**Hydraulic work-class ROV, 45 kW**

**Who and why**
- We are an offshore contractor and build vehicles for our own fleet, six a year. Our technicians run and repair them at sea.
- The jobs are inspection, valve work and light repair, with tool packages that change between jobs.

**Work**
- Depth 1,000 m, IP68. Sea temperature 2 to 30 °C.
- Hold position in a 1.5 knot current from any side.
- Two arms, each lifting 50 kg at 1.2 m from its shoulder.
- The pilot sees the work, the way ahead and the cable astern, and has heading, depth and height above the seabed.
- If power fails, the arms keep hold of their load. With empty arms the vehicle rises by itself.

**Must fit**
- Launch frame: 1.6 m wide, 2.3 m high and 3.3 m long, arms stowed.
- At most 2,000 kg in air, with oil, before tooling.
- Hoisted by its umbilical: 36 kN, twice the weight with oil and tooling.
- Umbilical: 42 mm over the armour, with a 22 mm core of power conductors and fibres.
- Ship's supply: 3 kV three-phase and a separate 1,100 V instrument supply, 47 kW in all.
- Oil at 207 bar, with ports to ISO 9974-1, as in our spares store.

**On deck**
- It takes knocks from the ship's side and the launch frame.
- Electronics come out with hand tools and no crane.
- Trim is reset by hand when tooling changes.

**Cost**
- Build cost under €500,000 each, bought units included.

**Making**
- Our yard cuts, bends, welds and machines steel, stainless and aluminium, and has a paint shop, a hydraulics bench and a test tank.
- Regular suppliers cover castings, forgings, plastics, rubber, composites, surface treatment, circuit boards and subsea components.

## Design

**What the sea and the hoist ask**

- Pressure at 1,000 m: 1,025 × 9.81 × 1,000 = 10.1 MPa.
- Current from the side: about 3.0 m² of frame and float at 0.77 m/s and a drag factor of 1.2 gives 1.1 kN, plus the cable's drag.
- Arm: 50 kg at a full stretch of 1.385 m is 680 Nm at the shoulder. About 31 kg of links adds 250 Nm in air.
- Hoist: 36 kN through the termination into the frame.

**Layout**

| Choice | Taken | Alternative | Why it loses |
|---|---|---|---|
| Level thrust | four thrusters at 45° | two lengthwise, two crosswise | 2.8 kN sideways against 4.0 |
| Vertical thrust | one at each end | one amidships | stands in the lift path, can't correct pitch |
| Electronics | two pods in tunnels of the float | pods on the side decks | each is 930 long with its anode; the 1,330 deck already carries 1,040 of boxes, valve packs or reservoir |
| Pump motor | oil-filled, at sea pressure | dry | 100 bar across a shaft seal at 1,750 rpm |
| Frame | welded aluminium | steel at half the thickness | with its extra foam about 220 kg heavier, nearly all the margin to 2,000 |
| Arm control | joint speed, proportional valves | position, with servo valves and joint sensors | twelve dearer valves and ten joint sensors; the cost aim decides |

The motor and pump lie low on the centreline, the float on top. That keeps the vehicle upright.

**Sharing 120 litres a minute**

A 71 cc pump at 1,750 rpm gives about 120 l/min. At 207 bar it needs 71 × 20.7 / 2π = 234 Nm, and the motor is rated at 245. That leaves 5% for pump losses, which may be too little at full flow and pressure, and 45 kW at the shaft would draw 49 kW from a supply of 47. So a limiter on the pump holds the shaft to 40 kW, or 218 Nm. With 5% of the torque and 3% of the flow lost, that gives about 106 l/min at 207 bar, and the full 120 up to about 180 bar.

Each thruster has a 19 cc motor driving the propeller directly.

| | Level | Vertical |
|---|---|---|
| Speed | 1,400 rpm | 1,600 rpm |
| Flow, all at full speed | 106 l/min | 61 l/min |
| Torque after valve and hose losses | 42 Nm | 39 Nm |
| Propeller diameter | 300 mm | 250 mm |

At 42 Nm a level propeller takes 6.2 kW. The ideal thrust of its ducted disc is (2P√(ρA))^⅔ = 2.2 kN; I count on 1.4 kN until tested. Four at 45° then push with 4 × 1.4 × 0.71 = 4.0 kN.

Stall torque is 51 Nm, or 33 MPa in the 20 mm shaft end before the keyseat's effect. Two opposed angular-contact bearings take thrust both ways. The motor's case oil floods the housing, and two lip seals stand back to back with grease between them, so neither sees the depth.

**Keeping the sea out**

The pods are dry. Their thinnest wall is 15 mm, at the blind end: hoop stress 2 × 10.1 × 182² / (182² − 167²) = 128 MPa, against about 275 for 6061-T6. Buckling, by the short-tube formula at t/D 0.044, lies above 40 MPa.

The motor, both electrical boxes and the three valve covers are oil-filled. Three spring compensators hold them about 0.35 bar above the sea. From the cold fill mark each gives 0.29 litres. The motor holds about 9.7 litres, and depth plus 28 K of cooling takes 9.7 × (0.6% + 2.0%) = 0.25.

**From umbilical to lower frame**

The armour is potted in a cone that narrows toward the cable, so the pull wedges it. Eight M10 screws join socket to neck, at 4.5 kN each. The neck swings on a 40 mm pin between two 12 mm plates.

- Pin: 56 MPa in bending.
- Plate: 36,000 / (2 × 12 × 40) = 38 MPa in bearing, and 21 MPa across the eye.

The plates run down through the float and straddle the motor to reach the lower frame, so the float carries none of the lift.

**Float and trim**

Each half is a 6 mm polyethylene skin with 219 kg of syntactic filling at 400 kg/m³. Together they lift 2 × 0.547 × 625 = 684 kg. Ten 9 kg lead weights, each on one screw, bring the vehicle to about 10 kg light.

**Arms**

Torques at the full-stretch load, links included:

| Joint | Needs | Has |
|---|---|---|
| Slew, vehicle listing 15° | 240 Nm | 900 Nm |
| Shoulder | 930 Nm | 1,250 Nm |
| Elbow | 515 Nm | 630 Nm |
| Wrist pitch | 230 Nm | 600 Nm |
| Wrist roll, 50 kg held 0.2 m off axis | 98 Nm | 180 Nm |

The cylinder ratings hold at the shortest lever of each travel: 55, 39 and 39 mm. At full pressure the shoulder cylinder pushes with 26 kN, which is 41 MPa of shear in its 20 mm pins and 54 MPa of bearing in the 12 mm plates. The jaw cylinder pulls with 19.5 kN, about 1.8 kN at each finger. Load-holding valves lock every joint when pressure goes.

**Pieces and how six sets a year are made**

| Pieces | Material | Process and what it asks |
|---|---|---|
| Frame bars, rails, posts | 6061-T6 box, 8 mm wall | sawn, drilled, welded; square cuts |
| Lift, deck, thruster and arm plates | 6061-T6, 12 mm | laser cut; lift and pivot holes made in line after welding |
| Skids, bumpers, fenders, straps | HDPE | sawn; counterbored for the screws |
| Float skins | HDPE | rotationally moulded; even wall, rounded edges |
| Thruster housings | A356 | investment cast, bored in one chucking |
| Propellers | 316 | investment cast, polished to balance |
| Ducts | acetal | turned |
| Pod tubes and caps, motor casing, shields | 6061-T6 | turned, anodised |
| Manifolds, covers, oil boxes | 6061-T6 | milled, hard anodised |
| Pod trays, camera brackets | 5052 | laser cut, bent |
| Fingers, jaw spool | 420 | machined, hardened |
| Termination | 316 | turned; lug welded on |

Milling a level housing would start from a 24 kg block (311 × 252 × 112), so casting pays even at 24 a year.

Bought: motor kit, pump, valves, cylinders, rotary actuators, filters, reservoir, connectors, three cameras, lamps, sonar, gyro, and a Doppler log with depth and height.

**Hoses and leads**

Oil runs from the pump through a filter to the thruster pack, on to the arm packs, and back through a second filter. Six pairs of hoses serve each arm. Those that run along the links lie in split clamps and pass over the joint pins, where bending takes little length. Each voltage has its own connector keying. Two 600 W supplies share the 24 V rail; the peak is 23 A, so either one carries it.

**Building and servicing**

1. Weld the frame; fit the skids and the lowest compensator.
2. Slide the power unit in from the stern, then fit the two compensators above it. They come off first when it leaves.
3. Fit valve packs, boxes, filters and thrusters.
4. Band the pods into their saddles and lower the float halves over them.
5. Fit bumpers, sensors, arms and termination, then trim in water.

To reach the electronics, take off the stern bumper, unplug the leads and undo five cap screws. The cap draws out aft with its tray.

**Check against the brief**

| Target | Verdict |
|---|---|
| 1,000 m, IP68 | pod tubes met by calculation; caps and whole vehicle to be tested |
| 2 to 30 °C | 0.25 of 0.29 litres used; to be tested. Heat isn't shown: with the level thrusters at full speed 40 − 4 × 6.2 = 15 kW warms the oil, and the model has no cooler. Work out its temperature in 30 °C water, and the motor oil's, whose compensator has room for 60 K |
| 1.5 knots from any side | 4.0 kN against 1.1 plus cable; to be tested. At 15 N/m the 2.9 left holds 190 m of cable across the current; its pull at 1,000 m has to be worked out |
| 50 kg at 1.2 m | joint torques met, at 1.385 m; holding the vehicle level under one loaded arm to be tested; both at once missed, except re-trimmed or on the seabed |
| Views and readings | met, except the cable in the dark or with the termination leaning to port: from low on the stern a camera would miss the cable where it rises from the top, so the stern camera stands on the float, ahead of the termination and to one side, and looks aft and 40° up past it. With the termination upright, the cable leaves it 23° to the side of the camera's axis and 14° above, seen from the camera's window, within a field of 60°. With the termination leaning to port that is 37° to the side, out of the field, and only a cable that trails aft comes into view; that takes a wider lens or a panning mount, still to be chosen. The low view astern is lost. All four lamps shine ahead, and no daylight reaches 1,000 m, so the camera needs a lamp of its own, of at most 2 A if one 24 V supply is still to carry the peak. The model below has none yet, and that holds up its release |
| Power failure | every arm joint locks, creep to be tested; rising at 10 kg light: to be tested, once the slack cable's weight is reckoned in |
| 1.6 × 2.3 × 3.3 m | met: 1.40 × 2.01 × 2.99 |
| 2,000 kg | 1,760 by estimate; to be weighed |
| 36 kN hoist | pin and plates met by calculation, at 56 MPa of 205 and 38 of 275; potting, frame and welds to be proof-loaded. It is twice 1,835 kg, which leaves 75 kg for tooling, besides the lead that comes off for it: is that enough? |
| Umbilical | fits; the core bends at 70 mm radius, to be agreed with the cable's maker |
| 45 kW, 47 kW supply, 207 bar | 45 kW and 207 bar met by rating, though the supply lets the pump use only 40 kW. At 92% efficiency the motor then draws 40 / 0.92 = 43.5 kW and the instruments about 0.7, which leaves 2.8 for losses in the cable. These are to be measured, and the limiter set lower if they are higher |
| ISO 9974-1 | thread size and spot face met at the oil ports we cut; the box lids are 16 mm thick, like the box walls, because 12 would leave their bleed ports a short thread. The pump, motors, cylinders, actuators, filters and reservoir must be ordered to it |
| Deck knocks | partly met: plastic round the upper frame, on the corner posts and across both lower end bars, whose bare aluminium would otherwise take the knocks. But stowed arms stand 0.8 m ahead of the fender. They need a tighter stow behind a guard low enough to work over, whose reach and weight at the bow have to be worked out. The model below has neither yet, and that holds up its release |
| Electronics without a crane | pods met, at under 30 kg a rack; valve boards need their covers drained first |
| Trim by hand | partly met: the bow has one 9 kg weight to take off, so a heavier tool there needs a float, not in the model yet |
| Changing tools | partly met: eight M8 threads in each lower end bar hold them, once its fender is off; all 18 valves are taken, so a tool's valve and oil feed are still to be designed |
| €500,000 | not costed, so the parts list must be priced before release; stock-section frame and speed-controlled arms serve it |

Trade-offs, and what stays open:

- All thrusters can't run at full speed together, and the four level ones at full speed leave the arms no oil at full pressure.
- The stern camera's lead lies bare on the float for about a metre, where a slack umbilical can catch it. It needs a guard, which the model lacks.
- The stern vertical thruster blows onto the pump and loses some thrust.
- One loaded arm at full reach needs about 1.0 kN from the bow vertical thruster. Two need 2.0, which it hasn't got, so that job needs re-trimming or the seabed. The lead can't do it, with its stern row full: it takes a bow float, still to be sized and not in the model. Or is one full load at a time enough for the fleet in mid-water?
- The stern row of lead is full, so a heavy tool at the bow needs its own float.
- The 420 fingers and the compensators' 304 springs can pit in seawater and are treated as wearing parts.

design.py (build123d, millimetres) builds the pieces and their assembly, and ends with product, the parts list, where each made piece names the folder of its shop programs. Part 1 of 6:

FILE: design.py
"""Hydraulic work-class ROV of 45 kW: x to starboard, y forward from the stern, z up from the skids."""

import functools
import math
from collections import defaultdict, namedtuple
from types import SimpleNamespace

from build123d import *


# ---- Frame: welded 6061 box section, free-flooding
BEAM = 1350
BAR, BAR_H, BAR_WALL, BAR_R = 50, 100, 8, 3
PLATE = 12
SKID_W, SKID_H, SKID_X = 80, 50, 623
LOWER_TOP = SKID_H + BAR_H
BAY = 605
UPPER_Z = LOWER_TOP + BAY
UPPER_TOP = UPPER_Z + BAR_H
DECK_Z = LOWER_TOP + PLATE
CEILING = UPPER_Z - PLATE
SIDE_X = (BEAM - BAR) / 2
INNER_X = 220
BODY_L, FRAME_L = 1800, 2100
MID_Y = BODY_L / 2
CROSS_Y = 465
CROSS_YS = (CROSS_Y, MID_Y, BODY_L - CROSS_Y)
POST_YS = (BAR / 2, MID_Y, BODY_L - BAR / 2)
POST_SCREWS = (-238, 0, 238)
BUMPER_T, BUMPER_L, BUMPER_SEAT = 20, 1400, 10
BUMPER_SCREWS = [(s * x, z) for s in (-1, 1) for x in (INNER_X, SIDE_X) for z in (-27, 27)]
SPARE_HOLES = [(s * x, z) for s in (-1, 1) for x, zs in ((INNER_X, (-27, 27)), (488, (-27, 12))) for z in zs] + [(0, 6)]
TOOLING_SCREWS = [(s * x, z) for s in (-1, 1) for x in (166, SIDE_X) for z in (-27, 27)]  # they hold the fenders, and keep the threads for a tool skid clean
SIDE_SCREWS = (-750, -250, 250, 750)
SKID_SCREWS = (-900, -300, 300, 900)
ANODE_YS = (-600, -200, 200, 600)
SIDE_STRIP_W = 90
WEIGHT_W, WEIGHT_H, WEIGHT_Z, WEIGHT_SEAT = 125, 80, 95, 60
WEIGHT_XS = [135 * k for k in range(-4, 5)]
STERN_WEIGHTS, BOW_WEIGHTS = range(9), [8]  # the stations that are filled
STRINGER_X, STRINGER_Z = BEAM / 2 - PLATE - 10, 355
STRINGER_L = MID_Y - 1.5 * BAR
BULKHEAD_X, BULKHEAD_W, BULKHEAD_H = 242.5, 125, 750
BULKHEAD_Y = CROSS_Y - BAR / 2 - PLATE
TONGUE_W = 400
BROW_WING, BROW_NOSE = 100, 170
PILLAR_H, PAD_T = 360, 20
RAIL_X, RAIL_W, RAIL_H, RAIL_L = 135, 40, 30, 1330
EARTH_X, EARTH_Y, EARTH_BLOCK = 178, 100, 40
DECK_X0, DECK_Y1, DECK_BOND = 270, 1770, (286, 980)
DECK_X1, DECK_Y0 = BEAM / 2 - BAR, CROSS_Y - BAR / 2
PORCH_Y = BODY_L - BAR / 2

# ---- Lift plates and umbilical termination
PIVOT_Z, LEAN = 1600, 15
LIFT_STEM, LIFT_IN, LIFT_OUT, LIFT_EYE = 70, 175, 260, 55
LIFT_WING, LIFT_WING_H, LIFT_POST_L = 610, 103, 700
LIFT_PIN, LIFT_PLAY, LIFT_BUSH = 40, 1, 46
LIFT_HEAD, LIFT_HEAD_H, LIFT_FLATS, SPLIT_PIN_OUT = 56, 10, 46, 28
KEEPER_L, KEEPER_W, KEEPER_SCREW = 80, 30, 25
KEEPER_DROP = (LIFT_FLATS + KEEPER_W) / 2 + 0.3
LUG_W, LUG_T, LUG_UP, LUG_DOWN = 100, 48, 75, 50
STOP_DROP = LUG_DOWN * math.cos(math.radians(LEAN)) + LUG_W / 2 * math.sin(math.radians(LEAN))
NECK_D, NECK_H, SOCKET_D, SOCKET_H, COLLAR_D, COLLAR_H = 120, 147, 180, 140, 134, 46
COLLAR_SCREW_R, BAND_H, GREASE_OUT = 52, 26, 22
NECK_BORE, NECK_FLOOR, SOCKET_SPIGOT = 96, 17, 60
NECK_SCREW_R, NECK_CLOCK, NECK_SCREW_SEAT = 77, 26, 103
CONE_D, THROAT_D, CONE_L = 84, 46, 152  # the basket of a spelter socket for rope of this size
UMBILICAL_D, TAIL_D, TAIL_BEND, TAIL_SLOPE = 42, 22, 70, 55
WINDOW_D, WINDOW_Z, WINDOW_ANGLE = 46, 42, 35
SIGHT_W, SIGHT_L, SIGHT_Z, SIGHT_ANGLE = 16, 72, 96, -125
COLLAR_CLOCK, LINE_BOLT_ANGLES = 10, (-35, 145)
JOINT_Z = NECK_H + BAND_H
CONE_Z = JOINT_Z - SOCKET_SPIGOT
TAIL_CLIP = (100, MID_Y - 56, UPPER_TOP + 150)

# ---- Float
FLOAT_X, FLOAT_H, FLOAT_SPLIT, FLOAT_EDGE, SKIN = 690, 685, 2, 17, 6
SHOULDER_Z, SHOULDER_X, END_CHAMFER = 557, 545, 128
POD_X, POD_Z = 424, 1018
TUNNEL_R, TUNNEL_Z = 192, POD_Z - UPPER_TOP
TUNNEL_L = 1120
RECESS_X, RECESS_BACK_X, RECESS_SIDE, RECESS_D = 192, 105, 245, 345
NOTCH_D = 140
WELL_X, WELL_Y = 140, 75
ROD_X, ROD_D, ROD_L = 150, 16, 850
STRAP_L, STRAP_W, STRAP_T, STRAP_X, STRAP_SEAT = 550, 62, 15, 240, 6
STRAP_Z, STRAP_Y = 520, 168
HOLD_YS = (-350, 350)  # screws up through the side rails
INSERT_D, INSERT_L = 22, 40

# ---- Thrusters: the propeller turns at z = 0, the motor is toward -z, the pedestal toward +x
THRUSTER_X, THRUSTER_Y, VECTOR = 447, 200, 45
LIFTER_Y, LIFTER_Z = 130, 1165
Foot = namedtuple("Foot", "out width top screw screw_y screw_zs")
Size = namedtuple("Size", "duct_r half throat_r mouth_r land_r screw_r pitch rpm vent foot")  # vent: the side along x that has the bleed plug
LEVEL = Size(176, 80, 152, 170, 157, 166, 260, 1400, 1, Foot(185, 96, -85, 12, 35, (-130, -98)))
UPRIGHT = Size(148, 57, 127, 142, 130, 139, 230, 1600, -1, Foot(140, 120, -59, 10, 48, (-132, -69)))
THRUSTER_Z = CEILING - LEVEL.foot.out
SUPPLY_BAR, HOSE_BAR, MOTOR_CC, MOTOR_NM_A_BAR, SERVO_FLOW = 207, 6, 19, 62 / 250, 40  # the valve's l/min at 70 bar of drop
BLADE_ROWS = [(0.12, 0.06), (0.25, 0.16), (0.4, 0.31), (0.5, 0.38), (0.62, 0.42), (0.73, 0.42), (0.83, 0.39), (0.92, 0.31), (1.01, 0.14)]  # distance and half width, in radii
BLADE_ROOT, BLADE_TIP, BLADE_EDGE, BLADE_BLEND = 13, 2.5, 1.5, 4  # thicknesses square to the blade
TIP_GAP, BLADES, BLADE_FILLET, HUB_D, HUB_HALF, PROP_BORE = 2, 3, 3, 56, 30, 20
NOSE_Z, NOSE_D, HOUSING_D, MOTOR_Z, FLANGE, FLANGE_T = -33, 58, 76, -145, 80, 18
SEAL_Z, SEAL_D, SEAL_W = -37, 42, 7
JOURNAL, RACE_D, RACE_W, RACE_ZS = 25, 52, 15, (-83, -133)
STRUT_T, STRUT_ROOT, STRUT_ANGLES = 10, 54, (45, 135, 225, 315)
HOUSING_DRAIN, VENT_R, HOUSING_VENT_Z = (-HOUSING_D / 2, 0, -108), 31, -58  # the vent lies just behind the seals, and on top where the shaft is level
STALK_ZS, STALK_T, STALK_R, FOOT_T = (-143, -85), 30, 12, 20
WEAR_RING_L, CASE_DRAIN_X = 25, 22
MOTOR_L, MOTOR_PORT_Z, MOTOR_PORT_Y = 108, -163, 52
MOTOR_SCREWS = [(x, y) for x in (-30, 30) for y in (-30, 30)]
SPLINE_IN, SPLINE_OUT, SPLINE_W, SPLINE_L = 13, 16, 3.5, 20  # ISO 14, 6 x 13 x 16
KEY_W, KEY_L = 6, 40  # DIN 6885
TUBE_D, TUBE_WALL, TUBE_R, TUBE_Y, TUBE_DROP = 14, 1.5, 28, 112, 62
THRUSTER_HOSE, FERRULE_D, FERRULE_L = 15, 19, 24
TUBE_CLAMP_Z, TUBE_CLAMP_H, TUBE_CLAMP_SCREW = -335, 16.5, 13  # DIN 3015
TAB_L = INNER_X - BAR / 2 - TUBE_Y + 24
PILLAR_Y = LIFTER_Y + UPRIGHT.foot.out + PAD_T + BAR / 2
KNEE_L, PAD_Z = CROSS_Y - PILLAR_Y - BAR, (STALK_ZS[0] + UPRIGHT.foot.top) / 2
LAND_D, SHIM, LOCK_WASHER_T = 24.96, 0.5, 3.2

# ---- Power unit: z points aft from the motor casing's aft end
HPU_Y, HPU_Z = 560, 320
CASE_D, CASE_BORE, CASE_L, CASE_SEAT = 296, 256, 540, 262
SHIELD_T, SHIELD_SPIGOT, SHIELD_R = 25, 16, 139
BELL_D, BELL_L = 186, 160
PUMP_PILOT, PUMP_SQUARE = 127, 114.5  # SAE J744 C, four bolts
PUMP_TEETH, PUMP_SHAFT, PUMP_ROOT, PUMP_STUB = 14, 31.2, 27, 56  # SAE J744 32-4 spline of 12/24 pitch
PUMP_L, PUMP_PORT_Z, PUMP_PORT_Y, PUMP_PORT_X = 310, 438, 10, 112
PUMP_DRAIN, DRAIN_END_L = (117, 76, 318), 75
STACK_Z, STACK_L, STATOR_D, STATOR_BORE = -120, 300, 250, 160
STATOR_RING_D, STATOR_RING_L = 261, 32
STATOR_RING_ZS = (STACK_Z - STATOR_RING_L / 2, STACK_Z - STACK_L + STATOR_RING_L / 2)
STATOR_GROOVE_W, STATOR_GROOVE_H = 14, 5  # along the top and the bottom of the core, for air and for water
STATOR_PIN, STATOR_PIN_L, STATOR_PIN_IN = 8, 20, 6  # four dowels, 1 kN each at 490 Nm
MAIN_JOURNAL, MAIN_RACE, MAIN_RACE_W = 45, 85, 19  # 6209
MAIN_STUB, MAIN_KEY, MAIN_KEY_SEAT = 42, (12, 8, 56), 5  # DIN 6885: 88 MPa on the flank at 245 Nm
COUPLING_Z, COUPLING_D, COUPLING_NECK, MOTOR_HUB_L, PUMP_HUB_L = 8, 95, 72, 60, 50  # jaw coupling, size 42
CLAWS, CLAW_GAP, CLAW_R, CLAW_ANGLE, SPIDER_T = 4, 26, 30, 24, 20
WAVE_ROOM, WAVE_T = 3, 0.6  # the far bearing slides against a wave spring: the hot rotor gains 0.6 on the casing
HPU_FOOT_UP, HPU_FOOT_W, HPU_FOOT_T, HPU_FOOT_SCREW = 45, 60, 8, 38
HPU_DROP = HPU_Z - LOWER_TOP - RAIL_H
HPU_FOOT_YS = (HPU_Y - SHIELD_T - HPU_FOOT_SCREW, HPU_Y + CASE_L + SHIELD_T + HPU_FOOT_SCREW)
SHIELD_PORTS, SHIELD_EARTH = [(-55, 75), (55, 75), (-90, -30)], (-90, 20, -SHIELD_SPIGOT)  # supply, compensator, fill
SHIELD_BOND = (105, -30, SHIELD_T)
SHIELD_SENSOR_PORT, SHIELD_PROBE = (0, -68), (0, -112, -SHIELD_SPIGOT)
CASE_BLEEDS, BELL_BLEED = [(0, CASE_D / 2, z) for z in (-40, -CASE_L / 2, 40 - CASE_L)], (0, BELL_D / 2, 45)  # one on top of each chamber
PRESSURE_PIPE_L, SUCTION_PIPE_L = 368, 160

# ---- Pods: z points aft from the tube's aft end
POD_Y, POD_L, POD_D, POD_WAIST, POD_BORE, POD_SEAT = 290, 640, 368, 364, 332, 334
CAP_D, CAP_T, CAP_SPIGOT, DOME_R, DOME_H, DOME_WALL = 372, 35, 30, 122, 100, 22
CAP_SCREW_R, STATION_R, STATIONS, BLOCK, BLOCK_T = 175, 152, 10, 54, 14
BLOCK_SCREWS = [(x, y) for x in (-19, 19) for y in (-19, 19)]
STATION_D, STATION_RING, STATION_CORD = 16, 22, 2.5
CAP_RINGS, CAP_CORD = (-10, -21), 5
SADDLE_W, SADDLE_T, SADDLE_H, SADDLE_R, SADDLE_SCREW, SADDLE_SEAT = 250, 70, 75, 15, 100, 45
SADDLE_PLAYS = (0.4, 6)  # each way: the aft saddle holds the pod lengthwise, the forward one takes up the frame's errors
STRIP_W, STRIP_T, BUCKLE_GAP, BUCKLE_UP, BUCKLE_DISCS = 16, 0.8, 30, 11, 12  # the pod's band
POD_KEY, POD_KEY_L, POD_KEY_IN, POD_FORK = 12, 60, 22, 50
SADDLE_YS = (CROSS_Y - BAR / 2, MID_Y + BAR / 2 - SADDLE_T)  # aft faces
TRAY_W, TRAY_L, TRAY_LIP, SHEET = 270, 540, 50, 4
TRAY_SCREWS = [(-118, -36), (118, -36)]
POD_EARTH = (-80, -95, -CAP_SPIGOT)
POD_BOARD, POD_BOARD_Z, POD_BOARD_HOLES = (160, 100), -150, [(x, y) for x in (-40, 40) for y in (-44, 44)]
POD_POST, UNIT_ZS, UNIT_SCREW = 12, (-320, -475), 80
BOARD_T = 1.6
LEAK_SOCKETS = {"power": (-53, 45), "control": (-55, 43), "pack": (5, 30)}
SUPPLY_SOCKETS = [(-15, 40), (15, 40)]
POWER_SOCKETS = {f"{name} pack": (20 * k - 66, -31) for k, name in enumerate(("port", "thruster", "starboard"))} | {"link": (-4, -31), "sensors": (-26, 29)}
POWER_SOCKETS |= {f"lamp {k + 1}": (20 + 15 * k, -31) for k in range(4)}
INSTRUMENTS = ("stern camera", "bow camera", "pilot camera", "pan", "tilt", "sonar", "Doppler log")
CONTROL_SOCKETS = {"link": (-60, -31), "multiplexer": (0, 38), "gyro": (20, 38), "channels": (50, 10)} | {name: (17 * k - 34, -31) for k, name in enumerate(INSTRUMENTS)}

# ---- Compensators: z up from the top of the white body
COMP_Y, COMP_X, COMP_Z, LOW_COMP_X, LOW_COMP_Z = 340, 128, 597, -282, 292
COMP_D, COMP_H, COMP_FLANGE, COMP_FLANGE_T, COMP_BORE = 135, 138, 160, 14, 120
GUARD_D, GUARD_H, GUARD_SLOT = 88, 59, 20
COMP_HEAD_D, COMP_HEAD_H, COMP_SCREW_R, RELIEF_X = 130, 58, 72, 40
CLAMP_Z, CLAMP_T, CLAMP_SCREW, CLAMP_W, CLAMP_EAR, CLAMP_GAP = -52, 32, 78, 182, 34, 1
CLAMP_BACK = BULKHEAD_Y - PLATE - COMP_Y
PISTON_Z, PISTON_D, PISTON_H, COMP_FLOOR = -1, 110, 40, -128  # drawn at the cold fill mark
PISTON_UP, PISTON_DOWN, PISTON_ROD_Z = 28, 40, -168  # it gives 0.29 litres for cold and depth, and takes 0.42 for heat
DIAPHRAGM_D, DIAPHRAGM_ROLL = 134, -26
SPRING_D, SPRING_WIRE, SPRING_COILS, SPRING_FREE = 80, 6, 4, 138
COMP_BAR_H, COMP_BLEED = 45, (0, -COMP_HEAD_D / 2, 22)

# ---- Valve packs, oil-filled boxes, reservoir
PACK_W, PACK_L, PACK_H = 170, 360, 64
PACK_X, PACK_YS = 445, (1110, 1560)
VALVE_YS = [44 * (k - 2.5) for k in range(6)]
VALVE_SCREWS, VALVE_H = [(x, y) for x in (-16, 16) for y in (-14, 14)], 62
SERVO_H, VALVE_PIN, VALVE_FEED = 42, (-8, 16), 17  # the pin lets a valve go on one way only
GALLERY_X, GALLERY_Z, SERVICE_Y, SERVICE_Z = 24, 17, 9, 38  # in every pack, pressure lies at -x and return at +x
PACK_FEET = [(x, y) for x in (-60, 60) for y in (-150, 150)]
COVER_SCREWS = [(s * 77, y) for s in (-1, 1) for y in (-168, *(88 * k - s * SERVICE_Y for k in (-1, 0, 1)), 168)]  # between the side ports
COVER_W, COVER_L, COVER_H, COVER_SIDE, COVER_PORT_Z = 136, 320, 114, 8, 70
COVER_WALL = 14  # ends and roof: the relief valve's stem stops short of the ceiling, so all air leaves by it
COVER_PORTS, COVER_BLEED = [(-25, -1), (25, -1), (25, 1)], (0, -130, COVER_H)  # x and end of lead, fill and compensator
COVER_RING, COVER_CORD, COVER_GROOVE = (134, 318, 24), 3, 4
PANE_OPENING, PANE_RING, PANE_FLANGE, PANE_T, PANE_PLAY = (70, 170, 12), (82, 182, 18), (120, 204, 10), 8, 0.5
PANE_SCREWS = [(x, y) for x in (-51, 51) for y in (-90, -30, 30, 90)]
PACK_BOARD, PACK_BOARD_HOLES, PACK_POST = (104, 140), [(x, y) for x in (-45, 45) for y in (-44, 44)], 70
PACK_INLET, COIL_SOCKETS = (8, -56), [(x, 12 * (k - 2.5)) for x in (-45, 45) for k in range(6)]
GASKET_T, GASKET_FITTED = 2, 1.7
BOX_X, BOX_Y, BOX_W, BOX_L, BOX_H, BOX_WALL = 420, 690, 220, 320, 116, 16  # the lid is as thick as the walls
BOX_FEET = [(x, y) for x in (-102, 102) for y in (-100, 100)]
LID_SCREWS = [(x, y) for x in (-102, 102) for y in (-135, 0, 135)] + [(x, y) for x in (-30, 30) for y in (-152, 152)]
BOX_FLOOR = BOX_WALL + 4
BOX_EARTH, LID_BLEED = (-60, -70, BOX_FLOOR), (0, -110, BOX_WALL)
BOX_PORTS = [(x, z) for z in (42, 90) for x in (-58, 0, 58)]
BOX_BOND = (BOX_W / 2, 0, BOX_FLOOR / 2)
TANK_X, TANK_Y = 440, 1130  # on the starboard deck, clear of the bow vertical thruster's jet
TANK_D, TANK_H, TANK_PORT_Z, TANK_SCREW_R = 360, 472, 420, 130
TANK_SUCTION, TANK_RETURN, TANK_DRAINS, RETURN_TAIL = -100, -60, (180, 155, 130), (200, 40)
FILTER_SCREW, FILTER_OUT, FILTER_SHIFT = 25, 75, {-1: 237, 1: 187}
FILTER_Y, BOWL_ROOM = MID_Y - (STRINGER_L + BAR) / 2, 44
PANEL_Z, PANEL_H, PANEL_W, PANEL_PITCH, PANEL_OUT = 572, 300, 80, 46, 48
PANEL_STEM = 28  # a bulkhead end to ISO 8434-1, 10L: panel and nut leave 16 of thread for the hose's nut

# ---- Sensors of the power system
PROBE_W, PROBE_H, BOX_PROBE = 28, 10, (60, -100, BOX_FLOOR)
LEVEL_SWITCH_Z, LEVEL_SWITCH_OUT, MAGNET_D, MAGNET_H = -150, 20, 10, 5
TRANSMITTER_L, TANK_THERMOMETER, FILTER_TAP = 60, -150, (FILTER_OUT + 42, 0, 10)
SPLITTER_Z, SPLITTER_SIZE, SPLITTER_FOOT, SPLITTER_SCREW = 300, (70, 170, 24), 8, 75
SPLITTER_SOCKETS = [(x, y) for y in (-52, -26, 0, 26, 52) for x in (-17, 17)]

# ---- Cameras, lamps, sonars
CAMERA_D, CAMERA_L, CAMERA_UP, CRADLE_L, CRADLE_SCREW = 95, 180, 60, 60, 15
STERN_CAMERA, STERN_UP, STERN_TILT, STERN_SCREW = (150, 1180), 120, 40, 28  # on the float, in line with the termination, which blocks the sonar that way anyway
BOW_CAMERA_Y, NOSE_Y = 1980, 1920  # the camera's face lies 30 behind the lower bar's and 70 behind the fender's
FENDER_L, FENDER_T, FENDER_SEAT = BEAM - 10, 40, 25  # room to swell between the side strips
SONAR_X, SONAR_Y, SONAR_SCREW, SONAR_FOOT = 340, 1550, 64, 8
LAMP_XS, LAMP_Y = (-580, -260, 260, 580), 1862
ROTATOR_D, ROTATOR_L, TILT_UP, YOKE_T = 84, 108, 125, 6
ROTATOR_SOCKETS = (28, 74)  # the bus goes in at one and on from the other
UNIT_FEET = [(x, y) for x in (-22, 22) for y in (-22, 22)]

# ---- Arms: a link lies along its x and pitches about its z
ARM_X, ARM_Y = 420, 1950
SLEW_D, SLEW_H, SLEW_SCREW_R, TURRET_T, TURRET_SCREW, SHOULDER_UP = 150, 142, 58, 20, 28, 148
UPPER_ARM, FOREARM, WRIST_FACE, WRIST_PLATE_T, ROLL_L = 550, 420, 60, 16, 110
TURRET_DOWELS = [(0, -40), (0, 40)]
WEB_T, WEB_Y = 10, 13  # two webs close each long link to a box, against the slew's torsion
LINK_ANODES = {"turret": (-25, -75), "upper arm": (280, 0), "forearm": (250, 0)}
WRIST_PLATE_W, LINK_ANODE_SEAT = 110, 5
NARROW, WIDE, ARM_PIN, BUSH_D, SIDE_PLAY = 66, 96, 20, 25, 0.5
TURRET_EYE, UPPER_EYES, FORE_EYES, WRIST_EYE = (25, -92), [(376, -53), (170, 55)], [(-60, 60), (70, 60)], (12, 69)
ROLL_SCREWS = [(y, z) for y in (-28, 28) for z in (-18, 18)]
STOWED = {"shoulder": 60, "elbow": -100, "wrist": 10}
ARM_RANGES = {"slew": (-60, 60), "shoulder": (-25, 70), "elbow": (-110, -5), "wrist": (-50, 50), "roll": (-170, 170)}
BUSH_PLAY = 0.14  # over the pin's nominal size once pressed in, which closes the bore by 0.06; swelling takes 0.05 of it
FLAG_T, FLAG_L = 4, 32
# Which way each pin's flag points from its hole, in the order of that plate's pin holes
FLAG_ANGLES = {"turret": (-90, -90), "upper arm": (0, 180), "forearm": (-20, 180, -50, 0), "wrist": (-50,)}
ARM_HOSE, UPPER_GUIDES, FORE_GUIDES = 6, (115, 435), (120, 310)
HOSE_PITCH, HOSE_CLAMP_H, HOSE_CLAMP_SCREW, GUIDE_L, GUIDE_W = 8, 7, 21, 56, 20
HOSE_OVER_PIN = WIDE / 2 + PLATE + 28
RAM_BORE, RAM_ROD, RAM_BARREL = 40, 22, 255
RAM_LENGTHS = {"shoulder": (315, 139), "elbow": (325, 133), "wrist": (304, 108)}  # shut length and stroke: their ends are the joint's stops
JAW_CASE, JAW_HEAD, JAW_W, JAW_H, JAW_SLOT = 70, 80, 84, 110, 50
JAW_SCREWS = [(x, y) for x in (-31, 31) for y in (-14, 14)]
JAW_PILOT, JAW_PILOT_H, JAW_DOWEL, JAW_DOWEL_AT = 30, 4, 10, (18, 30)  # one dowel, so that the hand goes on one way only
JAW_PORT_Y, JAW_PORT_D, JAW_RING, JAW_CORD = 26, 4, 8, 2
ROLL_PORT_X, ROLL_PORT_Y, ROLL_PORT_ZS = 14, 64, {"roll": (24, 24), "jaw": (52, 66)}
FINGER_T, FINGER_Y, FINGER_Z, FINGER_LEVER, FINGER_NOSE, FINGER_SET_X = 24, 38, 125, 20, 14, 28
JAW_BORE, JAW_ROD, JAW_STROKE = 40, 20, 5  # stroke each way; it pulls with 19.5 kN, which is 1.8 kN on each finger at the tool point
TOOTH_XS, TOOTH_R, TOOTH_DEPTH = [90 + 7.5 * k for k in range(5)], 3.5, 2
FINGER_SWING = math.degrees(math.asin(JAW_STROKE / FINGER_LEVER))

# ---- Interference on the diameter: ground k5 under bearing rings, p6 under the coupling's hub, bushes and stator rings, the stator, a magnet in acetal, rubber-cased seals
RING_PRESS, HUB_PRESS, BUSH_PRESS, STATOR_PRESS, MAGNET_PRESS, SEAL_PRESS = 0.01, 0.03, 0.06, 0.09, 0.1, 0.3

# ---- Threads. Screws without a lock nut go in with thread locker, which also keeps the sea from the aluminium
COARSE = {3: 0.5, 4: 0.7, 5: 0.8, 6: 1, 8: 1.25, 10: 1.5, 12: 1.75, 16: 2}
CLEAR = {3: 3.4, 4: 4.5, 5: 5.5, 6: 6.6, 8: 9, 10: 11, 12: 13.5, 16: 17.5}
# Oil ports are ISO 9974-1: a spot face, on which the captive profile ring in the fitting's collar seals (ISO 9974-2, type E)
PORT, BIG_PORT, GLAND_PORT, PORT_PITCH, PORT_DEPTH, STEM = 16, 22, 32, 1.5, 14, 13
SPOT_FACE, SPOT_DEPTH = {PORT: 23, BIG_PORT: 28, GLAND_PORT: 40}, 1
BOX_THREADS = (GLAND_PORT, PORT, PORT, BIG_PORT, PORT, PORT)
NIPPLE, BIG_NIPPLE, ELBOW_UP, PLUG_OUT = 26, 30, 16, 30


# ======================================================================== features

RIGHT, FORE, UP = Vector(1, 0, 0), Vector(0, 1, 0), Vector(0, 0, 1)
LEFT, AFT, DOWN = -RIGHT, -FORE, -UP
BASE = (Align.CENTER, Align.CENTER, Align.MIN)
SIDES = (-1, 1)
ALU, SHEET_ALU, STEEL, POM = "aluminium 6061-T6", "aluminium 5052-H32", "stainless steel 316", "acetal (POM)"
BARE, BLACK_PAINT, BLACK_PLASTIC, ANODISED, BRIGHT = "#b4ad9c aluminium", "#222224 paint", "#2b2b2d plastic", "#2a2a28 anodised aluminium", "stainless steel"

Drilling = namedtuple("Drilling", "at along d depth end tap pitch thread reamed")
PIECES = {}
work = SimpleNamespace()


def piece(name, **words):
    """Enters a piece in the parts list, and keeps its stock, profile and holes with its function."""

    def enter(build):
        @functools.cache
        def make():
            vars(work).update(holes=[], threads=[], blank=None, stock=None, profile=None, folds=None)
            solid = build()
            vars(make).update(vars(work), blank=work.blank or solid)
            return solid

        make.words = words if "bought" in words else {"folder": name.lower().replace(" ", "_"), **words}
        make.title, PIECES[name] = name, make
        return make

    return enter


def facing(at, way, across=None):
    """The place at a point whose z points along way."""
    return Location(Plane(origin=at, z_dir=way, x_dir=across))


def polar(r, angle):
    return r * math.cos(math.radians(angle)), r * math.sin(math.radians(angle))


def circle_of(r, count, z, start=0):
    return [(*polar(r, start + 360 * k / count), z) for k in range(count)]


def level(spots, z):
    return [(x, y, z) for x, y in spots]


def outline(corners, plane=Plane.XY):
    """A polygon; a third number rounds that corner, or chamfers it if negative."""
    if sum(a[0] * b[1] - b[0] * a[1] for a, b in zip(corners, [*corners[1:], corners[0]])) < 0:
        corners = corners[::-1]
    points, turns = [Vector(*c[:2]) for c in corners], []
    for k, (at, size) in enumerate(zip(points, (c[2] if len(c) > 2 else 0 for c in corners))):
        back, on = (points[k - 1] - at).normalized(), (points[(k + 1) % len(points)] - at).normalized()
        half = math.radians(back.get_angle(on)) / 2
        reach = size / math.tan(half) if size > 0 else -size
        crown = [at + (back + on).normalized() * (size / math.sin(half) - size)] if size > 0 else []
        turns.append([at + back * reach, *crown, at + on * reach] if size else [at])
    with BuildSketch(plane) as s:
        with BuildLine():
            for before, turn in zip([turns[-1], *turns], turns):
                Line(before[-1], turn[0])
                if len(turn) > 1:
                    (ThreePointArc if len(turn) == 3 else Line)(*turn)
        make_face()
    return s.sketch


def both_sides(half):
    """The corners of a half outline and of its mirror image."""
    return [*half, *[(-c[0], *c[1:]) for c in half[::-1]]]


def slab(w, l, z0, z1, r=0, at=(0, 0), mode=Mode.ADD):
    """A block or pocket with upright corners of radius r."""
    corners = [(at[0] + a * w / 2, at[1] + b * l / 2, *([r] if r else [])) for a, b in ((-1, -1), (1, -1), (1, 1), (-1, 1))]
    extrude(outline(corners, Plane.XY.offset(z0)), z1 - z0, mode=mode)


def boss(at, way, d, length, mode=Mode.ADD):
    with Locations(facing(at, way)):
        Cylinder(d / 2, length, align=BASE, mode=mode)


def hexagon(flats, z0, z1, place=Location(), mode=Mode.ADD):
    extrude(place * outline([polar(flats / math.sqrt(3), 60 * k) for k in range(6)], Plane.XY.offset(z0)), z1 - z0, mode=mode)


def turned(corners, mode=Mode.ADD):
    """Revolves corners (radius, z) about z."""
    section = outline(corners, Plane.XZ)
    work.profile = work.profile or section
    revolve(section, Axis.Z, mode=mode)


def sleeve(bore, outside, z0, z1, edge=0):
    lead = [-edge] if edge else []
    turned([(bore / 2, z0), (outside / 2, z0, *lead), (outside / 2, z1, *lead), (bore / 2, z1)])


def sawn(axis, length, kind, w, h, wall=0, r=0):
    """A length of stock section, centred along its axis."""
    plane = {"X": Plane.YZ, "Y": Plane.ZX, "Z": Plane.XY}[axis].offset(-length / 2)
    rectangle = lambda a, b, r: [(i * a / 2, k * b / 2, *([r] if r else [])) for i, k in ((-1, -1), (1, -1), (1, 1), (-1, 1))]
    corners = {"angle": [(0, 0), (w, 0), (w, wall), (wall, wall), (wall, h), (0, h)]}
    extrude(outline(corners.get(kind) or rectangle(w, h, r), plane), length)
    if kind == "box":
        extrude(outline(rectangle(w - 2 * wall, h - 2 * wall, 0), plane), length, mode=Mode.SUBTRACT)
    work.stock = {"axis": axis, "from": -length / 2, "to": length / 2, "section": {"type": kind, "w": w, "h": h, **({"wall": wall} if wall else {}), **({"r": r} if r else {})}}


def folded(x0, x1, left, right, width, t):
    """Sheet on z = 0 from x0 to x1, with flanges of these heights bent up at an inside radius of 1.5 t."""
    r = 1.5 * t
    first = [(x0 + t, t, r), (x0 + t, left), (x0, left), (x0, 0, r + t)] if left else [(x0, t), (x0, 0)]
    second = [(x1, 0, r + t), (x1, right), (x1 - t, right), (x1 - t, t, r)] if right else [(x1, 0), (x1, t)]
    extrude(outline(first + second, Plane.XZ), width / 2, both=True)
    work.folds = SimpleNamespace(x0=x0, x1=x1, left=left, right=right, width=width, t=t, r=r)


def drill(part, spots, along, d, depth, end="through", tap=0, pitch=0, thread=0, reamed=False):
    """Holes of one size; they end "through", "flat" or in the drill's "point"."""
    work.blank = work.blank or part.part
    tip = d / 2 / math.tan(math.radians(59)) * (end == "point")
    wall = [(tap / 2, 0), (tap / 2, thread)] + [(d / 2, thread), (d / 2, depth)] * (thread < depth) if tap else [(d / 2, 0), (d / 2, depth)]
    cutter = Solid.revolve(Face(Wire.make_polygon([(r, 0, z) for r, z in [(0, 0), *wall, (0, depth + tip)]])), 360, Axis.Z)
    add([facing(at, along) * cutter for at in spots], mode=Mode.SUBTRACT)
    for at in map(Vector, spots):
        work.holes.append(Drilling(at, Vector(along), d, depth, end, tap, pitch, thread, reamed))
        if tap:
            work.threads.append({"male": False, "d": tap, "pitch": pitch, "from": at, "to": at + Vector(along) * thread})


def tapped(part, spots, along, m, thread, pitch=0, through=False, depth=0):
    """Tapped holes; a blind one is drilled three pitches deeper than its thread."""
    pitch = pitch or COARSE[m]
    depth = depth or thread + 3 * pitch * (not through)
    drill(part, spots, along, round(m - pitch + 0.01, 1), depth, "through" if through else "point", m, pitch, thread)


def port(part, spots, along, m=PORT, wall=0):
    """Oil ports and seats of bulkhead connectors, each with the spot face for its seal; through a wall if that is given."""
    rest = wall and wall - SPOT_DEPTH
    drill(part, spots, along, SPOT_FACE[m], SPOT_DEPTH, "flat")
    tapped(part, [Vector(at) + along * SPOT_DEPTH for at in spots], along, m, min(rest or PORT_DEPTH, PORT_DEPTH), PORT_PITCH, bool(wall), rest)


def bleed_hole(part, at, along, wall):
    """The seat of a taper plug in a round wall."""
    tapped(part, [at], along, 8, 10, 1, True, wall + 1)


def recessed(part, spots, along, m, thick, seat):
    """Counterbored holes that leave seat under the head."""
    drill(part, spots, along, 2 * m + 2, thick - seat, "flat")
    drill(part, spots, along, CLEAR[m], thick)


def stud(m, z0, z1, pitch=0):
    """Lists an outside thread along z."""
    work.threads.append({"male": True, "d": m, "pitch": pitch or COARSE[m], "from": Vector(0, 0, z0), "to": Vector(0, 0, z1)})


def stem(m):
    """The end of a fitting that lies in its port, below z = 0: the sealing collar, and the thread."""
    collar = SPOT_FACE[m] / 2 - 0.6
    turned([(0, 0), (collar, 0), (collar, -SPOT_DEPTH), (m / 2, -SPOT_DEPTH), (m / 2, -STEM, -0.8), (0, -STEM)])
    stud(m, -SPOT_DEPTH, -STEM, PORT_PITCH)


# ======================================================================== standard parts, A4-80 stainless


@functools.cache
def screw(m, length, standard="ISO4762"):
    head, key = {3: (5.5, 2.5), 4: (7, 3), 5: (8.5, 4), 6: (10, 5), 8: (13, 6), 10: (16, 8), 12: (18, 10)}[m]

    @piece(f"{'Screw' if standard == 'ISO4762' else 'Bolt'} M{m}x{length}", bought=f"{standard} M{m}x{length}", finish=BRIGHT)
    def make_screw():
        with BuildPart() as p:
            turned([(0, 0), (m / 2, 0), (m / 2, -length, -0.3), (0, -length)])
            if standard == "ISO4762":
                turned([(0, 0), (head / 2, 0), (head / 2, m, -m / 12), (0, m)])
                hexagon(key, 0.45 * m, m, mode=Mode.SUBTRACT)
            else:
                hexagon(head, 0, 0.63 * m)
        return p.part

    return make_screw


@piece("Lock nut M16", bought="ISO7040 M16", finish=BRIGHT)
def make_lock_nut():
    with BuildPart() as p:
        hexagon(24, 0, 14.8)
        turned([(8, 14.8), (11.3, 14.8), (9.6, 19.6), (8, 19.6)])
        boss((0, 0, 0), UP, 16, 20, Mode.SUBTRACT)
    return p.part


@piece("Lock nut M6", bought="ISO7040 M6", finish=BRIGHT)
def make_small_lock_nut():
    with BuildPart() as p:
        hexagon(10, 0, 5.2)
        turned([(3, 5.2), (4.7, 5.2), (4, 7), (3, 7)])
        boss((0, 0, 0), UP, 6, 7, Mode.SUBTRACT)
    return p.part


@piece("Thin nut M16x1.5", bought="ISO4035 M16x1.5", finish=BRIGHT)
def make_thin_nut():
    with BuildPart() as p:
        hexagon(24, 0, 8)
        boss((0, 0, 0), UP, PORT, 8, Mode.SUBTRACT)
    return p.part


@functools.cache
def set_screw(m, length):
    @piece(f"Set screw M{m}x{length}", bought=f"ISO4026 M{m}x{length}", finish=BRIGHT)
    def make_set_screw():
        with BuildPart() as p:
            turned([(0, 0), (m / 2, 0), (m / 2, -length, -0.6), (0, -length)])
            hexagon(m / 2, -0.39 * length, 0, mode=Mode.SUBTRACT)
        return p.part

    return make_set_screw


@functools.cache
def dowel(d, length):
    @piece(f"Pin {d}x{length}", bought=f"ISO2338 {d}x{length}", finish=BRIGHT)
    def make_dowel():
        with BuildPart() as p:
            turned([(0, 0), (d / 2, 0, -d / 10), (d / 2, length, -d / 10), (0, length)])
        return p.part

    return make_dowel


@functools.cache
def shim(bore, outside):
    @piece(f"Shim {bore}x{outside}", bought=f"shim ring DIN 988 {bore} x {outside} x {SHIM}", material="spring steel")
    def make_shim():
        with BuildPart() as p:
            sleeve(bore, outside - 0.1, 0, SHIM)
        return p.part

    return make_shim


@piece("Wedge-lock washer", bought="wedge-lock washer pair M16, 17 x 30.7 x 3.2", material=STEEL)
def make_lock_washer():
    with BuildPart() as p:
        sleeve(17, 30.7, 0, LOCK_WASHER_T)
    return p.part


def taper_plug(m):
    with BuildPart() as p:
        turned([(0, 0), (m / 2, 0), (m / 2, -8, -0.6), (0, -8)])  # it seals in its thread; the taper is left out
        hexagon(m / 2, -4, 0, mode=Mode.SUBTRACT)
        stud(m, 0, -8, 1)
    return p.part


@piece("Bleed plug", bought="taper plug DIN 906 M8 x 1", material=STEEL)
def make_bleed_plug():
    return taper_plug(8)


@piece("Drain plug", bought="hexagon-head taper plug DIN 909 M8 x 1", material=STEEL)
def make_drain_plug():
    with BuildPart() as p:
        turned([(0, 2), (4, 2), (4, -8, -0.6), (0, -8)])
        hexagon(10, 2, 7)
        stud(8, 0, -8, 1)
    return p.part


@piece("Dowel plug", bought="taper plug DIN 906 M10 x 1", material=STEEL)
def make_dowel_plug():
    return taper_plug(10)


@piece("Split pin", bought="split pin ISO 1234 4 x 25", material=STEEL, set=True)
def make_split_pin():
    """Along x through an M16 thread, with its eye at one end; its legs are spread once it is in. Its half-round wire is drawn flat"""
    with BuildPart() as p:
        with BuildSketch():
            with Locations((-12, 0)):
                Circle(3.6)
            for s in SIDES:
                add(outline([(-10, 0), (9, 0), (16, s * 4.5), (15.2, s * 5.6), (8.6, s * 1.3), (-10, s * 1.3)]))
            with Locations((-12, 0)):
                Circle(2, mode=Mode.SUBTRACT)
        extrude(amount=1.3, both=True)
    return p.part


@piece("Cap nut M16", bought="DIN1587 M16", finish=BRIGHT)
def make_cap_nut():
    with BuildPart() as p:
        hexagon(24, 0, 12.8)
        turned([(0, 12.8), (11.4, 12.8), (11.4, 32, 11), (0, 32)])
        boss((0, 0, 0), UP, 16, 19.2, Mode.SUBTRACT)
    return p.part


WASHERS = {5: (5.3, 10, 1), 6: (6.4, 12, 1.6), 8: (8.4, 16, 1.6), 10: (10.5, 20, 2)}


@functools.cache
def washer(m):
    @piece(f"Washer M{m}", bought=f"ISO7089 M{m}", finish=BRIGHT)
    def make_washer():
        with BuildPart() as p:
            sleeve(*WASHERS[m][:2], 0, WASHERS[m][2])
        return p.part

    return make_washer


@piece("Tie rod", bought=f"ROD M{ROD_D}x{ROD_L}", finish=BRIGHT)
def make_tie_rod():
    with BuildPart() as p:
        boss((0, 0, 0), DOWN, ROD_D, ROD_L)
    return p.part


@functools.cache
def o_ring(bore, cord):
    @piece(f"O-ring {bore}x{cord}", bought=f"ORING {bore}x{cord}", material="rubber NBR")
    def make_o_ring():
        with BuildPart() as p:
            Torus((bore + cord) / 2, cord / 2)
        return p.part

    return make_o_ring


@functools.cache
def key(w, h, length, material=STEEL):
    @piece(f"Key {w}x{h}", bought=f"parallel key DIN 6885 A {w} x {h} x {length}", material=material)
    def make_key():
        with BuildPart() as p:
            with BuildSketch(Plane.YZ):
                SlotOverall(length, w, rotation=90)
            extrude(amount=h)
        return p.part

    return make_key


@functools.cache
def bearing(title, sold_as, bore, outside, width, grams):
    """The inner and the outer ring, standing on z = 0."""
    split = bore + 0.32 * (outside - bore)
    track = lambda r: [(r, 0.3 * width), (r - 2, 0.4 * width), (r - 2, 0.6 * width), (r, 0.7 * width)]  # where the balls run

    @piece(f"{title} inner ring", bought=sold_as, material="bearing steel 100Cr6", grams=grams // 3)
    def make_inner_ring():
        with BuildPart() as p:
            turned([(bore / 2, 0, -0.6), (split / 2, 0), *track(split / 2), (split / 2, width), (bore / 2, width, -0.6)])
        return p.part

    @piece(f"{title} outer ring", bought=sold_as, material="bearing steel 100Cr6", grams=grams - grams // 3)
    def make_outer_ring():
        with BuildPart() as p:
            r = split / 2 + 0.05
            turned([(r, 0), *track(r), (r, width), (outside / 2, width, -0.6), (outside / 2, 0, -0.6)])
        return p.part

    return make_inner_ring, make_outer_ring


@functools.cache
def spacer(length):
    @piece(f"Board post {length}", bought=f"hexagon spacer M3 x {length}, male and female", material="stainless steel 304")
    def make_spacer():
        with BuildPart() as p:
            hexagon(5.5, 0, length)
            boss((0, 0, 0), DOWN, 3, 5)
            stud(3, 0, -5)
            tapped(p, [(0, 0, length)], DOWN, 3, 6)
        return p.part

    return make_spacer


@functools.cache
def adaptor(m):
    out, flats = (NIPPLE, 22) if m == PORT else (BIG_NIPPLE, 27)

    @piece(f"Hose adaptor M{m}", bought=f"straight hose adaptor M{m} x 1.5 with ISO 9974-2 profile seal, 350 bar", material=STEEL)
    def make_adaptor():
        with BuildPart() as p:
            stem(m)
            hexagon(flats, 0, 8)
            turned([(0, 8), (m / 2 - 1, 8), (m / 2 - 1, out, -1.5), (0, out)])
            boss((0, 0, -STEM), UP, m - 8, STEM + out, Mode.SUBTRACT)
        return p.part

    return make_adaptor


@functools.cache
def elbow(m):
    @piece(f"Hose elbow M{m}", bought=f"banjo elbow M{m} x 1.5 with soft face seals for ISO 9974-1, 350 bar", material=STEEL)
    def make_elbow():
        with BuildPart() as p:
            stem(m)
            boss((0, 0, 0), UP, m + 7, ELBOW_UP + m / 2)
            hexagon(m + 2, ELBOW_UP + m / 2, ELBOW_UP + m / 2 + 6)  # the hollow screw turns, and the eye stands still
            boss((0, 0, ELBOW_UP), RIGHT, m - 2, BIG_NIPPLE)
            boss((0, 0, -STEM), UP, m - 7, STEM + ELBOW_UP + m / 2 - 3, Mode.SUBTRACT)
            boss((0, 0, ELBOW_UP), RIGHT, m - 8, BIG_NIPPLE, Mode.SUBTRACT)
        return p.part

    return make_elbow


@functools.cache
def plug(m):
    @piece(f"Port plug M{m}", bought=f"port plug M{m} x 1.5 with ISO 9974-2 profile seal", material=STEEL)
    def make_plug():
        with BuildPart() as p:
            stem(m)
            turned([(0, 0), (SPOT_FACE[m] / 2 - 0.6, 0), (SPOT_FACE[m] / 2 - 0.6, 4, -1), (0, 4)])
            hexagon(m / 2, -2, 4, mode=Mode.SUBTRACT)
        return p.part

    return make_plug


@piece("Relief valve", bought="relief valve 1 bar with hand bleed, M16 x 1.5 with ISO 9974-2 profile seal", material=STEEL)
def make_relief_valve():
    with BuildPart() as p:
        stem(PORT)
        hexagon(22, 0, 8)
        turned([(0, 8), (8, 8), (8, 15), (10, 15), (10, 20, -1), (0, 20)])
        boss((0, 0, -STEM), UP, 8, STEM, Mode.SUBTRACT)
        boss((-10, 0, 11.5), RIGHT, 4, 20, Mode.SUBTRACT)  # outlets to the sea
    return p.part


def lead_through(m, flats):
    with BuildPart() as p:
        stem(m)
        hexagon(flats, 0, 7)
        turned([(0, 7), (flats / 2 - 1, 7), (flats / 2 - 1, PLUG_OUT, -2), (0, PLUG_OUT)])
    return p.part


# Each service has its own shell and keying, so that no plug goes into a socket of another.
@piece("Bulkhead connector", bought="subsea bulkhead connector M16 x 1.5, 24 V and data, 8 pins, key A, with its cable plug", material=STEEL)
def make_bulkhead_connector():
    return lead_through(PORT, 24)


@piece("Mains connector", bought="subsea bulkhead connector M22 x 1.5, 230 V 16 A, 2 poles and earth, key B, with its cable plug", material=STEEL)
def make_mains_connector():
    return lead_through(BIG_PORT, 30)


@piece("Supply connector", bought="subsea bulkhead connector M16 x 1.5, 1.5 kV 5 A, 2 poles and earth, key C, with its cable plug", material=STEEL)
def make_supply_connector():
    return lead_through(PORT, 27)


@piece("Motor connector", bought="subsea bulkhead connector M22 x 1.5, 3.6 kV 15 A, 3 poles and earth, key D, with its cable plug", material=STEEL)
def make_motor_connector():
    return lead_through(BIG_PORT, 32)


@piece("Fibre connector", bought="subsea optical bulkhead connector M16 x 1.5, two fibres, with its plug for oil-filled hose", material=STEEL)
def make_fibre_connector():
    return lead_through(PORT, 30)


@piece("Sensor connector", bought="subsea bulkhead connector M16 x 1.5, signals, 4 pins, key E, with its cable plug", material=STEEL)
def make_sensor_connector():
    return lead_through(PORT, 22)


@piece("Tail gland", bought="subsea cable gland M32 x 1.5 for cable of 19 to 25", material=STEEL)
def make_tail_gland():
    body = lead_through(GLAND_PORT, 41)
    with BuildPart() as p:
        add(body)
        boss((0, 0, -STEM), UP, TAIL_D, STEM + PLUG_OUT, Mode.SUBTRACT)
    return p.part


# ======================================================================== frame

VENT_Z = BAR_H / 2 - BAR_WALL - 6


@piece("Lower end bar", material=ALU, finish=BARE)
def make_lower_end_bar():
    with BuildPart() as p:
        sawn("X", BEAM, "box", BAR, BAR_H, BAR_WALL, BAR_R)
        drill(p, [(x, -BAR / 2, z) for x, z in SPARE_HOLES], FORE, CLEAR[8], BAR_WALL)
        tapped(p, [(x, -BAR / 2, z) for x, z in TOOLING_SCREWS], FORE, 8, BAR_WALL, through=True)
        tapped(p, [(x, BAR / 2, WEIGHT_Z - SKID_H - BAR_H / 2) for x in WEIGHT_XS], AFT, 8, BAR_WALL, through=True)
    return p.part


@piece("Upper end bar", material=ALU, finish=BLACK_PAINT)
def make_upper_end_bar():
    """Half as high as its bumper: with that off, each pod's cap and rack draw out over it."""
    with BuildPart() as p:
        sawn("X", BEAM, "box", BAR, BAR, BAR_WALL, BAR_R)
        tapped(p, [(x, -BAR / 2, z + BAR / 2) for x, z in BUMPER_SCREWS if z < 0], FORE, 8, BAR_WALL, through=True)
    return p.part


@piece("Rail block", material=ALU, finish=BLACK_PAINT)
def make_rail_block():
    with BuildPart() as p:
        sawn("Y", BAR, "rect", BAR, BAR)
        tapped(p, [(0, -BAR / 2, BUMPER_SCREWS[-1][1] - BAR / 2)], FORE, 8, 16)
    return p.part


@piece("Lower side rail", material=ALU, finish=BARE)
def make_lower_side_rail():
    with BuildPart() as p:
        sawn("Y", FRAME_L - 2 * BAR, "box", BAR_H, BAR, BAR_WALL, BAR_R)
        tapped(p, [(0, y, -BAR_H / 2) for y in SKID_SCREWS], UP, 8, BAR_WALL, through=True)
        tapped(p, [(BAR / 2, y, 0) for y in ANODE_YS], LEFT, 8, BAR_WALL, through=True)
        drill(p, [(-BAR / 2, y, -30) for y in SKID_SCREWS], RIGHT, 12, BAR_WALL)  # flood holes
        drill(p, [(-BAR / 2, y, VENT_Z) for y in SKID_SCREWS], RIGHT, 8, BAR_WALL)  # vents
    return p.part

@piece("Upper side rail", material=ALU, finish=BLACK_PAINT)
def make_upper_side_rail():
    with BuildPart() as p:
        sawn("Y", BODY_L - 2 * BAR, "box", BAR_H, BAR, BAR_WALL, BAR_R)
        tapped(p, [(BAR / 2, y, 0) for y in SIDE_SCREWS], LEFT, 8, BAR_WALL, through=True)
        drill(p, [(-BAR / 2, y, VENT_Z) for y in SIDE_SCREWS[::3]], RIGHT, 8, BAR_WALL)  # vents
        drill(p, [(0, y, BAR_H / 2) for y in HOLD_YS], DOWN, CLEAR[10], BAR_WALL)
        drill(p, [(0, y, -BAR_H / 2) for y in HOLD_YS], UP, 20, BAR_WALL)  # lets the screw and its key in
    return p.part


@piece("Lower cross member", material=ALU, finish=BARE)
def make_lower_cross_member():
    with BuildPart() as p:
        sawn("X", BEAM - 2 * BAR, "box", BAR, BAR_H, BAR_WALL, BAR_R)
        drill(p, [(s * 500, 0, -BAR_H / 2) for s in SIDES], UP, 12, BAR_WALL)  # flood holes
        drill(p, [(0, BAR / 2, VENT_Z)], AFT, 8, BAR_WALL)  # vent
    return p.part


@piece("Upper cross member", material=ALU, finish=BLACK_PAINT)
def make_upper_cross_member():
    with BuildPart() as p:
        sawn("X", BEAM - 2 * BAR, "box", BAR, BAR, BAR_WALL, BAR_R)
        drill(p, [(s * ROD_X, 0, BAR / 2) for s in SIDES], DOWN, CLEAR[ROD_D], BAR)
        tapped(p, [(s * POD_X + k * SADDLE_SCREW, 0, BAR / 2) for s in SIDES for k in SIDES], DOWN, 8, BAR_WALL, through=True)
    return p.part


@piece("Inner rail", material=ALU, finish=BLACK_PAINT)
def make_inner_rail():
    with BuildPart() as p:
        sawn("Y", BODY_L - 2 * BAR, "box", BAR, BAR, BAR_WALL, BAR_R)
        drill(p, [(0, s * 650, -BAR / 2) for s in SIDES], UP, 12, BAR_WALL)  # flood holes
        drill(p, [(BAR / 2, 0, VENT_Z - BAR / 2)], LEFT, 8, BAR_WALL)  # vent
    return p.part


@piece("Post", material=ALU, finish=BLACK_PAINT)
def make_post():
    with BuildPart() as p:
        sawn("Z", BAY, "box", BAR, BAR, BAR_WALL, BAR_R)
        for way in (RIGHT, FORE):
            tapped(p, [way * BAR / 2 + UP * z for z in POST_SCREWS], -way, 8, BAR_WALL, through=True)
        drill(p, [(-BAR / 2, 0, s * (BAY / 2 - 20)) for s in SIDES], RIGHT, 8, BAR_WALL)  # flood hole and vent
    return p.part


@piece("Stringer", material=ALU, finish=BLACK_PAINT)
def make_stringer():
    with BuildPart() as p:
        sawn("Y", STRINGER_L, "rect", BAR_H, PLATE)
        drill(p, [(PLATE / 2, y, 0) for y in sorted({at + s * FILTER_SCREW for at in FILTER_SHIFT.values() for s in SIDES})], LEFT, CLEAR[8], PLATE)
    return p.part


@piece("Bulkhead plate", material=ALU, finish=BARE)
def make_bulkhead_plate():
    with BuildPart() as p:
        sawn("Z", BULKHEAD_H, "rect", BULKHEAD_W, PLATE)
        tapped(p, [(0, PLATE / 2, SPLITTER_Z + s * SPLITTER_SCREW - SKID_H - BULKHEAD_H / 2) for s in SIDES], AFT, 5, 7.5, depth=9.5)
    return p.part


@piece("Compensator bar", material=ALU, finish=BARE)
def make_compensator_bar():
    with BuildPart() as p:
        sawn("X", 2 * COMP_X + CLAMP_W + 10, "rect", PLATE, COMP_BAR_H)
    return p.part


@piece("Short bar", material=ALU, finish=BARE)
def make_short_bar():
    with BuildPart() as p:
        sawn("X", CLAMP_W + 20, "rect", PLATE, COMP_BAR_H)
    return p.part


@piece("Motor rail", material=ALU, finish=BARE)
def make_motor_rail():
    with BuildPart() as p:
        sawn("Y", RAIL_L - BAR, "rect", RAIL_H, RAIL_W)
        tapped(p, [(0, y - (RAIL_L + BAR) / 2, RAIL_H / 2) for y in HPU_FOOT_YS], DOWN, 12, RAIL_H, through=True)
    return p.part


@piece("Pump tray", material=ALU, finish=BARE)
def make_pump_tray():
    with BuildPart() as p:
        slab(2 * (EARTH_X + 30), BULKHEAD_Y - BAR, 0, PLATE)
        for x in (-70, 70):
            slab(60, 240, 0, PLATE, 20, (x, 45), Mode.SUBTRACT)  # let the thruster's wash out under the pump
        slab(40, 330, 0, PLATE, 15, mode=Mode.SUBTRACT)
    return p.part


@piece("Earth block", material=ALU, finish="aluminium")
def make_earth_block():
    with BuildPart() as p:
        sawn("Y", EARTH_BLOCK, "rect", EARTH_BLOCK, EARTH_BLOCK)
        tapped(p, [(0, -EARTH_BLOCK / 2, 0)], FORE, 10, 22)
    return p.part


def thruster_place(side, end):
    """A level thruster: its motor points outboard and toward midships, its pedestal up."""
    way = Vector(side * math.sin(math.radians(VECTOR)), -end * math.cos(math.radians(VECTOR)), 0)
    return facing((side * THRUSTER_X, MID_Y + end * (MID_Y - THRUSTER_Y), THRUSTER_Z), -way, UP)


def spot(place, *point):
    return (place * Pos(*point)).position


def foot_screws(size, beyond=0):
    """The screws of a thruster's foot, at its sole or so far beyond it."""
    return [(size.foot.out + beyond, s * size.foot.screw_y, z) for s in SIDES for z in size.foot.screw_zs]


@piece("Thruster plate", material=ALU, finish=BLACK_PAINT)
def make_thruster_plate():
    far = CROSS_Y + BAR / 2 - 10
    with BuildPart() as p:
        extrude(outline([(SIDE_X + 15, 170), (SIDE_X + 15, far), (400, far), (400, 330, 30), (540, 170, 30)], Plane.XY.offset(-PLATE / 2)), PLATE)
        feet = [spot(thruster_place(1, -1), *at) for at in foot_screws(LEVEL)]
        drill(p, [(f.X, f.Y, PLATE / 2) for f in feet], DOWN, CLEAR[12], PLATE)
    return p.part


def tongue(p, rest):
    """The plate under an upright thruster, y inward from the frame's end; rest is the outline at that end."""
    far = CROSS_Y + BAR / 2 - 5
    extrude(outline(both_sides([*rest, (TONGUE_W / 2, 390), (ROD_X + 25, 415), (ROD_X + 25, far)])), PLATE)
    slab(TONGUE_W - 70, 215, 0, PLATE, 30, (0, 162.5), Mode.SUBTRACT)
    drill(p, [(s * ROD_X, CROSS_Y, PLATE) for s in SIDES], DOWN, CLEAR[ROD_D], PLATE)


@piece("Stern plate", material=ALU, finish=BARE)
def make_stern_plate():
    with BuildPart() as p:
        tongue(p, [(TONGUE_W / 2, 0)])
    return p.part


@piece("Brow plate", material=ALU, finish=BARE)
def make_brow_plate():
    wing, nose, lamp = SIDE_X - 35, BODY_L - NOSE_Y, BODY_L - LAMP_Y
    with BuildPart() as p:
        tongue(p, [(60, -BROW_NOSE, 30), (130, -BROW_WING, 20), (wing, -BROW_WING, 20), (wing, 40), (TONGUE_W / 2, 40, 10)])
        feet = [(x, nose + y) for x, y in UNIT_FEET]
        feet += [(x + s * CRADLE_SCREW, lamp) for x in LAMP_XS for s in SIDES]
        drill(p, level(feet, PLATE), DOWN, CLEAR[6], PLATE)
    return p.part


@piece("Pillar", material=ALU, finish="#77716b paint")
def make_pillar():
    with BuildPart() as p:
        sawn("Z", PILLAR_H, "box", BAR_H, BAR, BAR_WALL, BAR_R)
        drill(p, [(BAR_H / 2, 0, 25 - PILLAR_H / 2)], LEFT, 12, BAR_WALL)  # drain
    return p.part


@piece("Pillar pad", material=ALU, finish="#77716b paint")
def make_pillar_pad():
    foot = UPRIGHT.foot
    with BuildPart() as p:
        sawn("Z", foot.top - STALK_ZS[0], "rect", foot.width, PAD_T)
        tapped(p, [(y, -PAD_T / 2, z - PAD_Z) for _, y, z in foot_screws(UPRIGHT)], FORE, foot.screw, PAD_T, through=True)
    return p.part


@piece("Pillar knee", material=ALU, finish=BLACK_PAINT)
def make_pillar_knee():
    """It takes the thrust's moment from the pillar's foot to the cross member"""
    with BuildPart() as p:
        sawn("Y", KNEE_L, "box", BAR, BAR_H, BAR_WALL, BAR_R)
        drill(p, [(BAR_H / 2, 0, 0)], LEFT, 12, BAR_H)  # flood holes
    return p.part
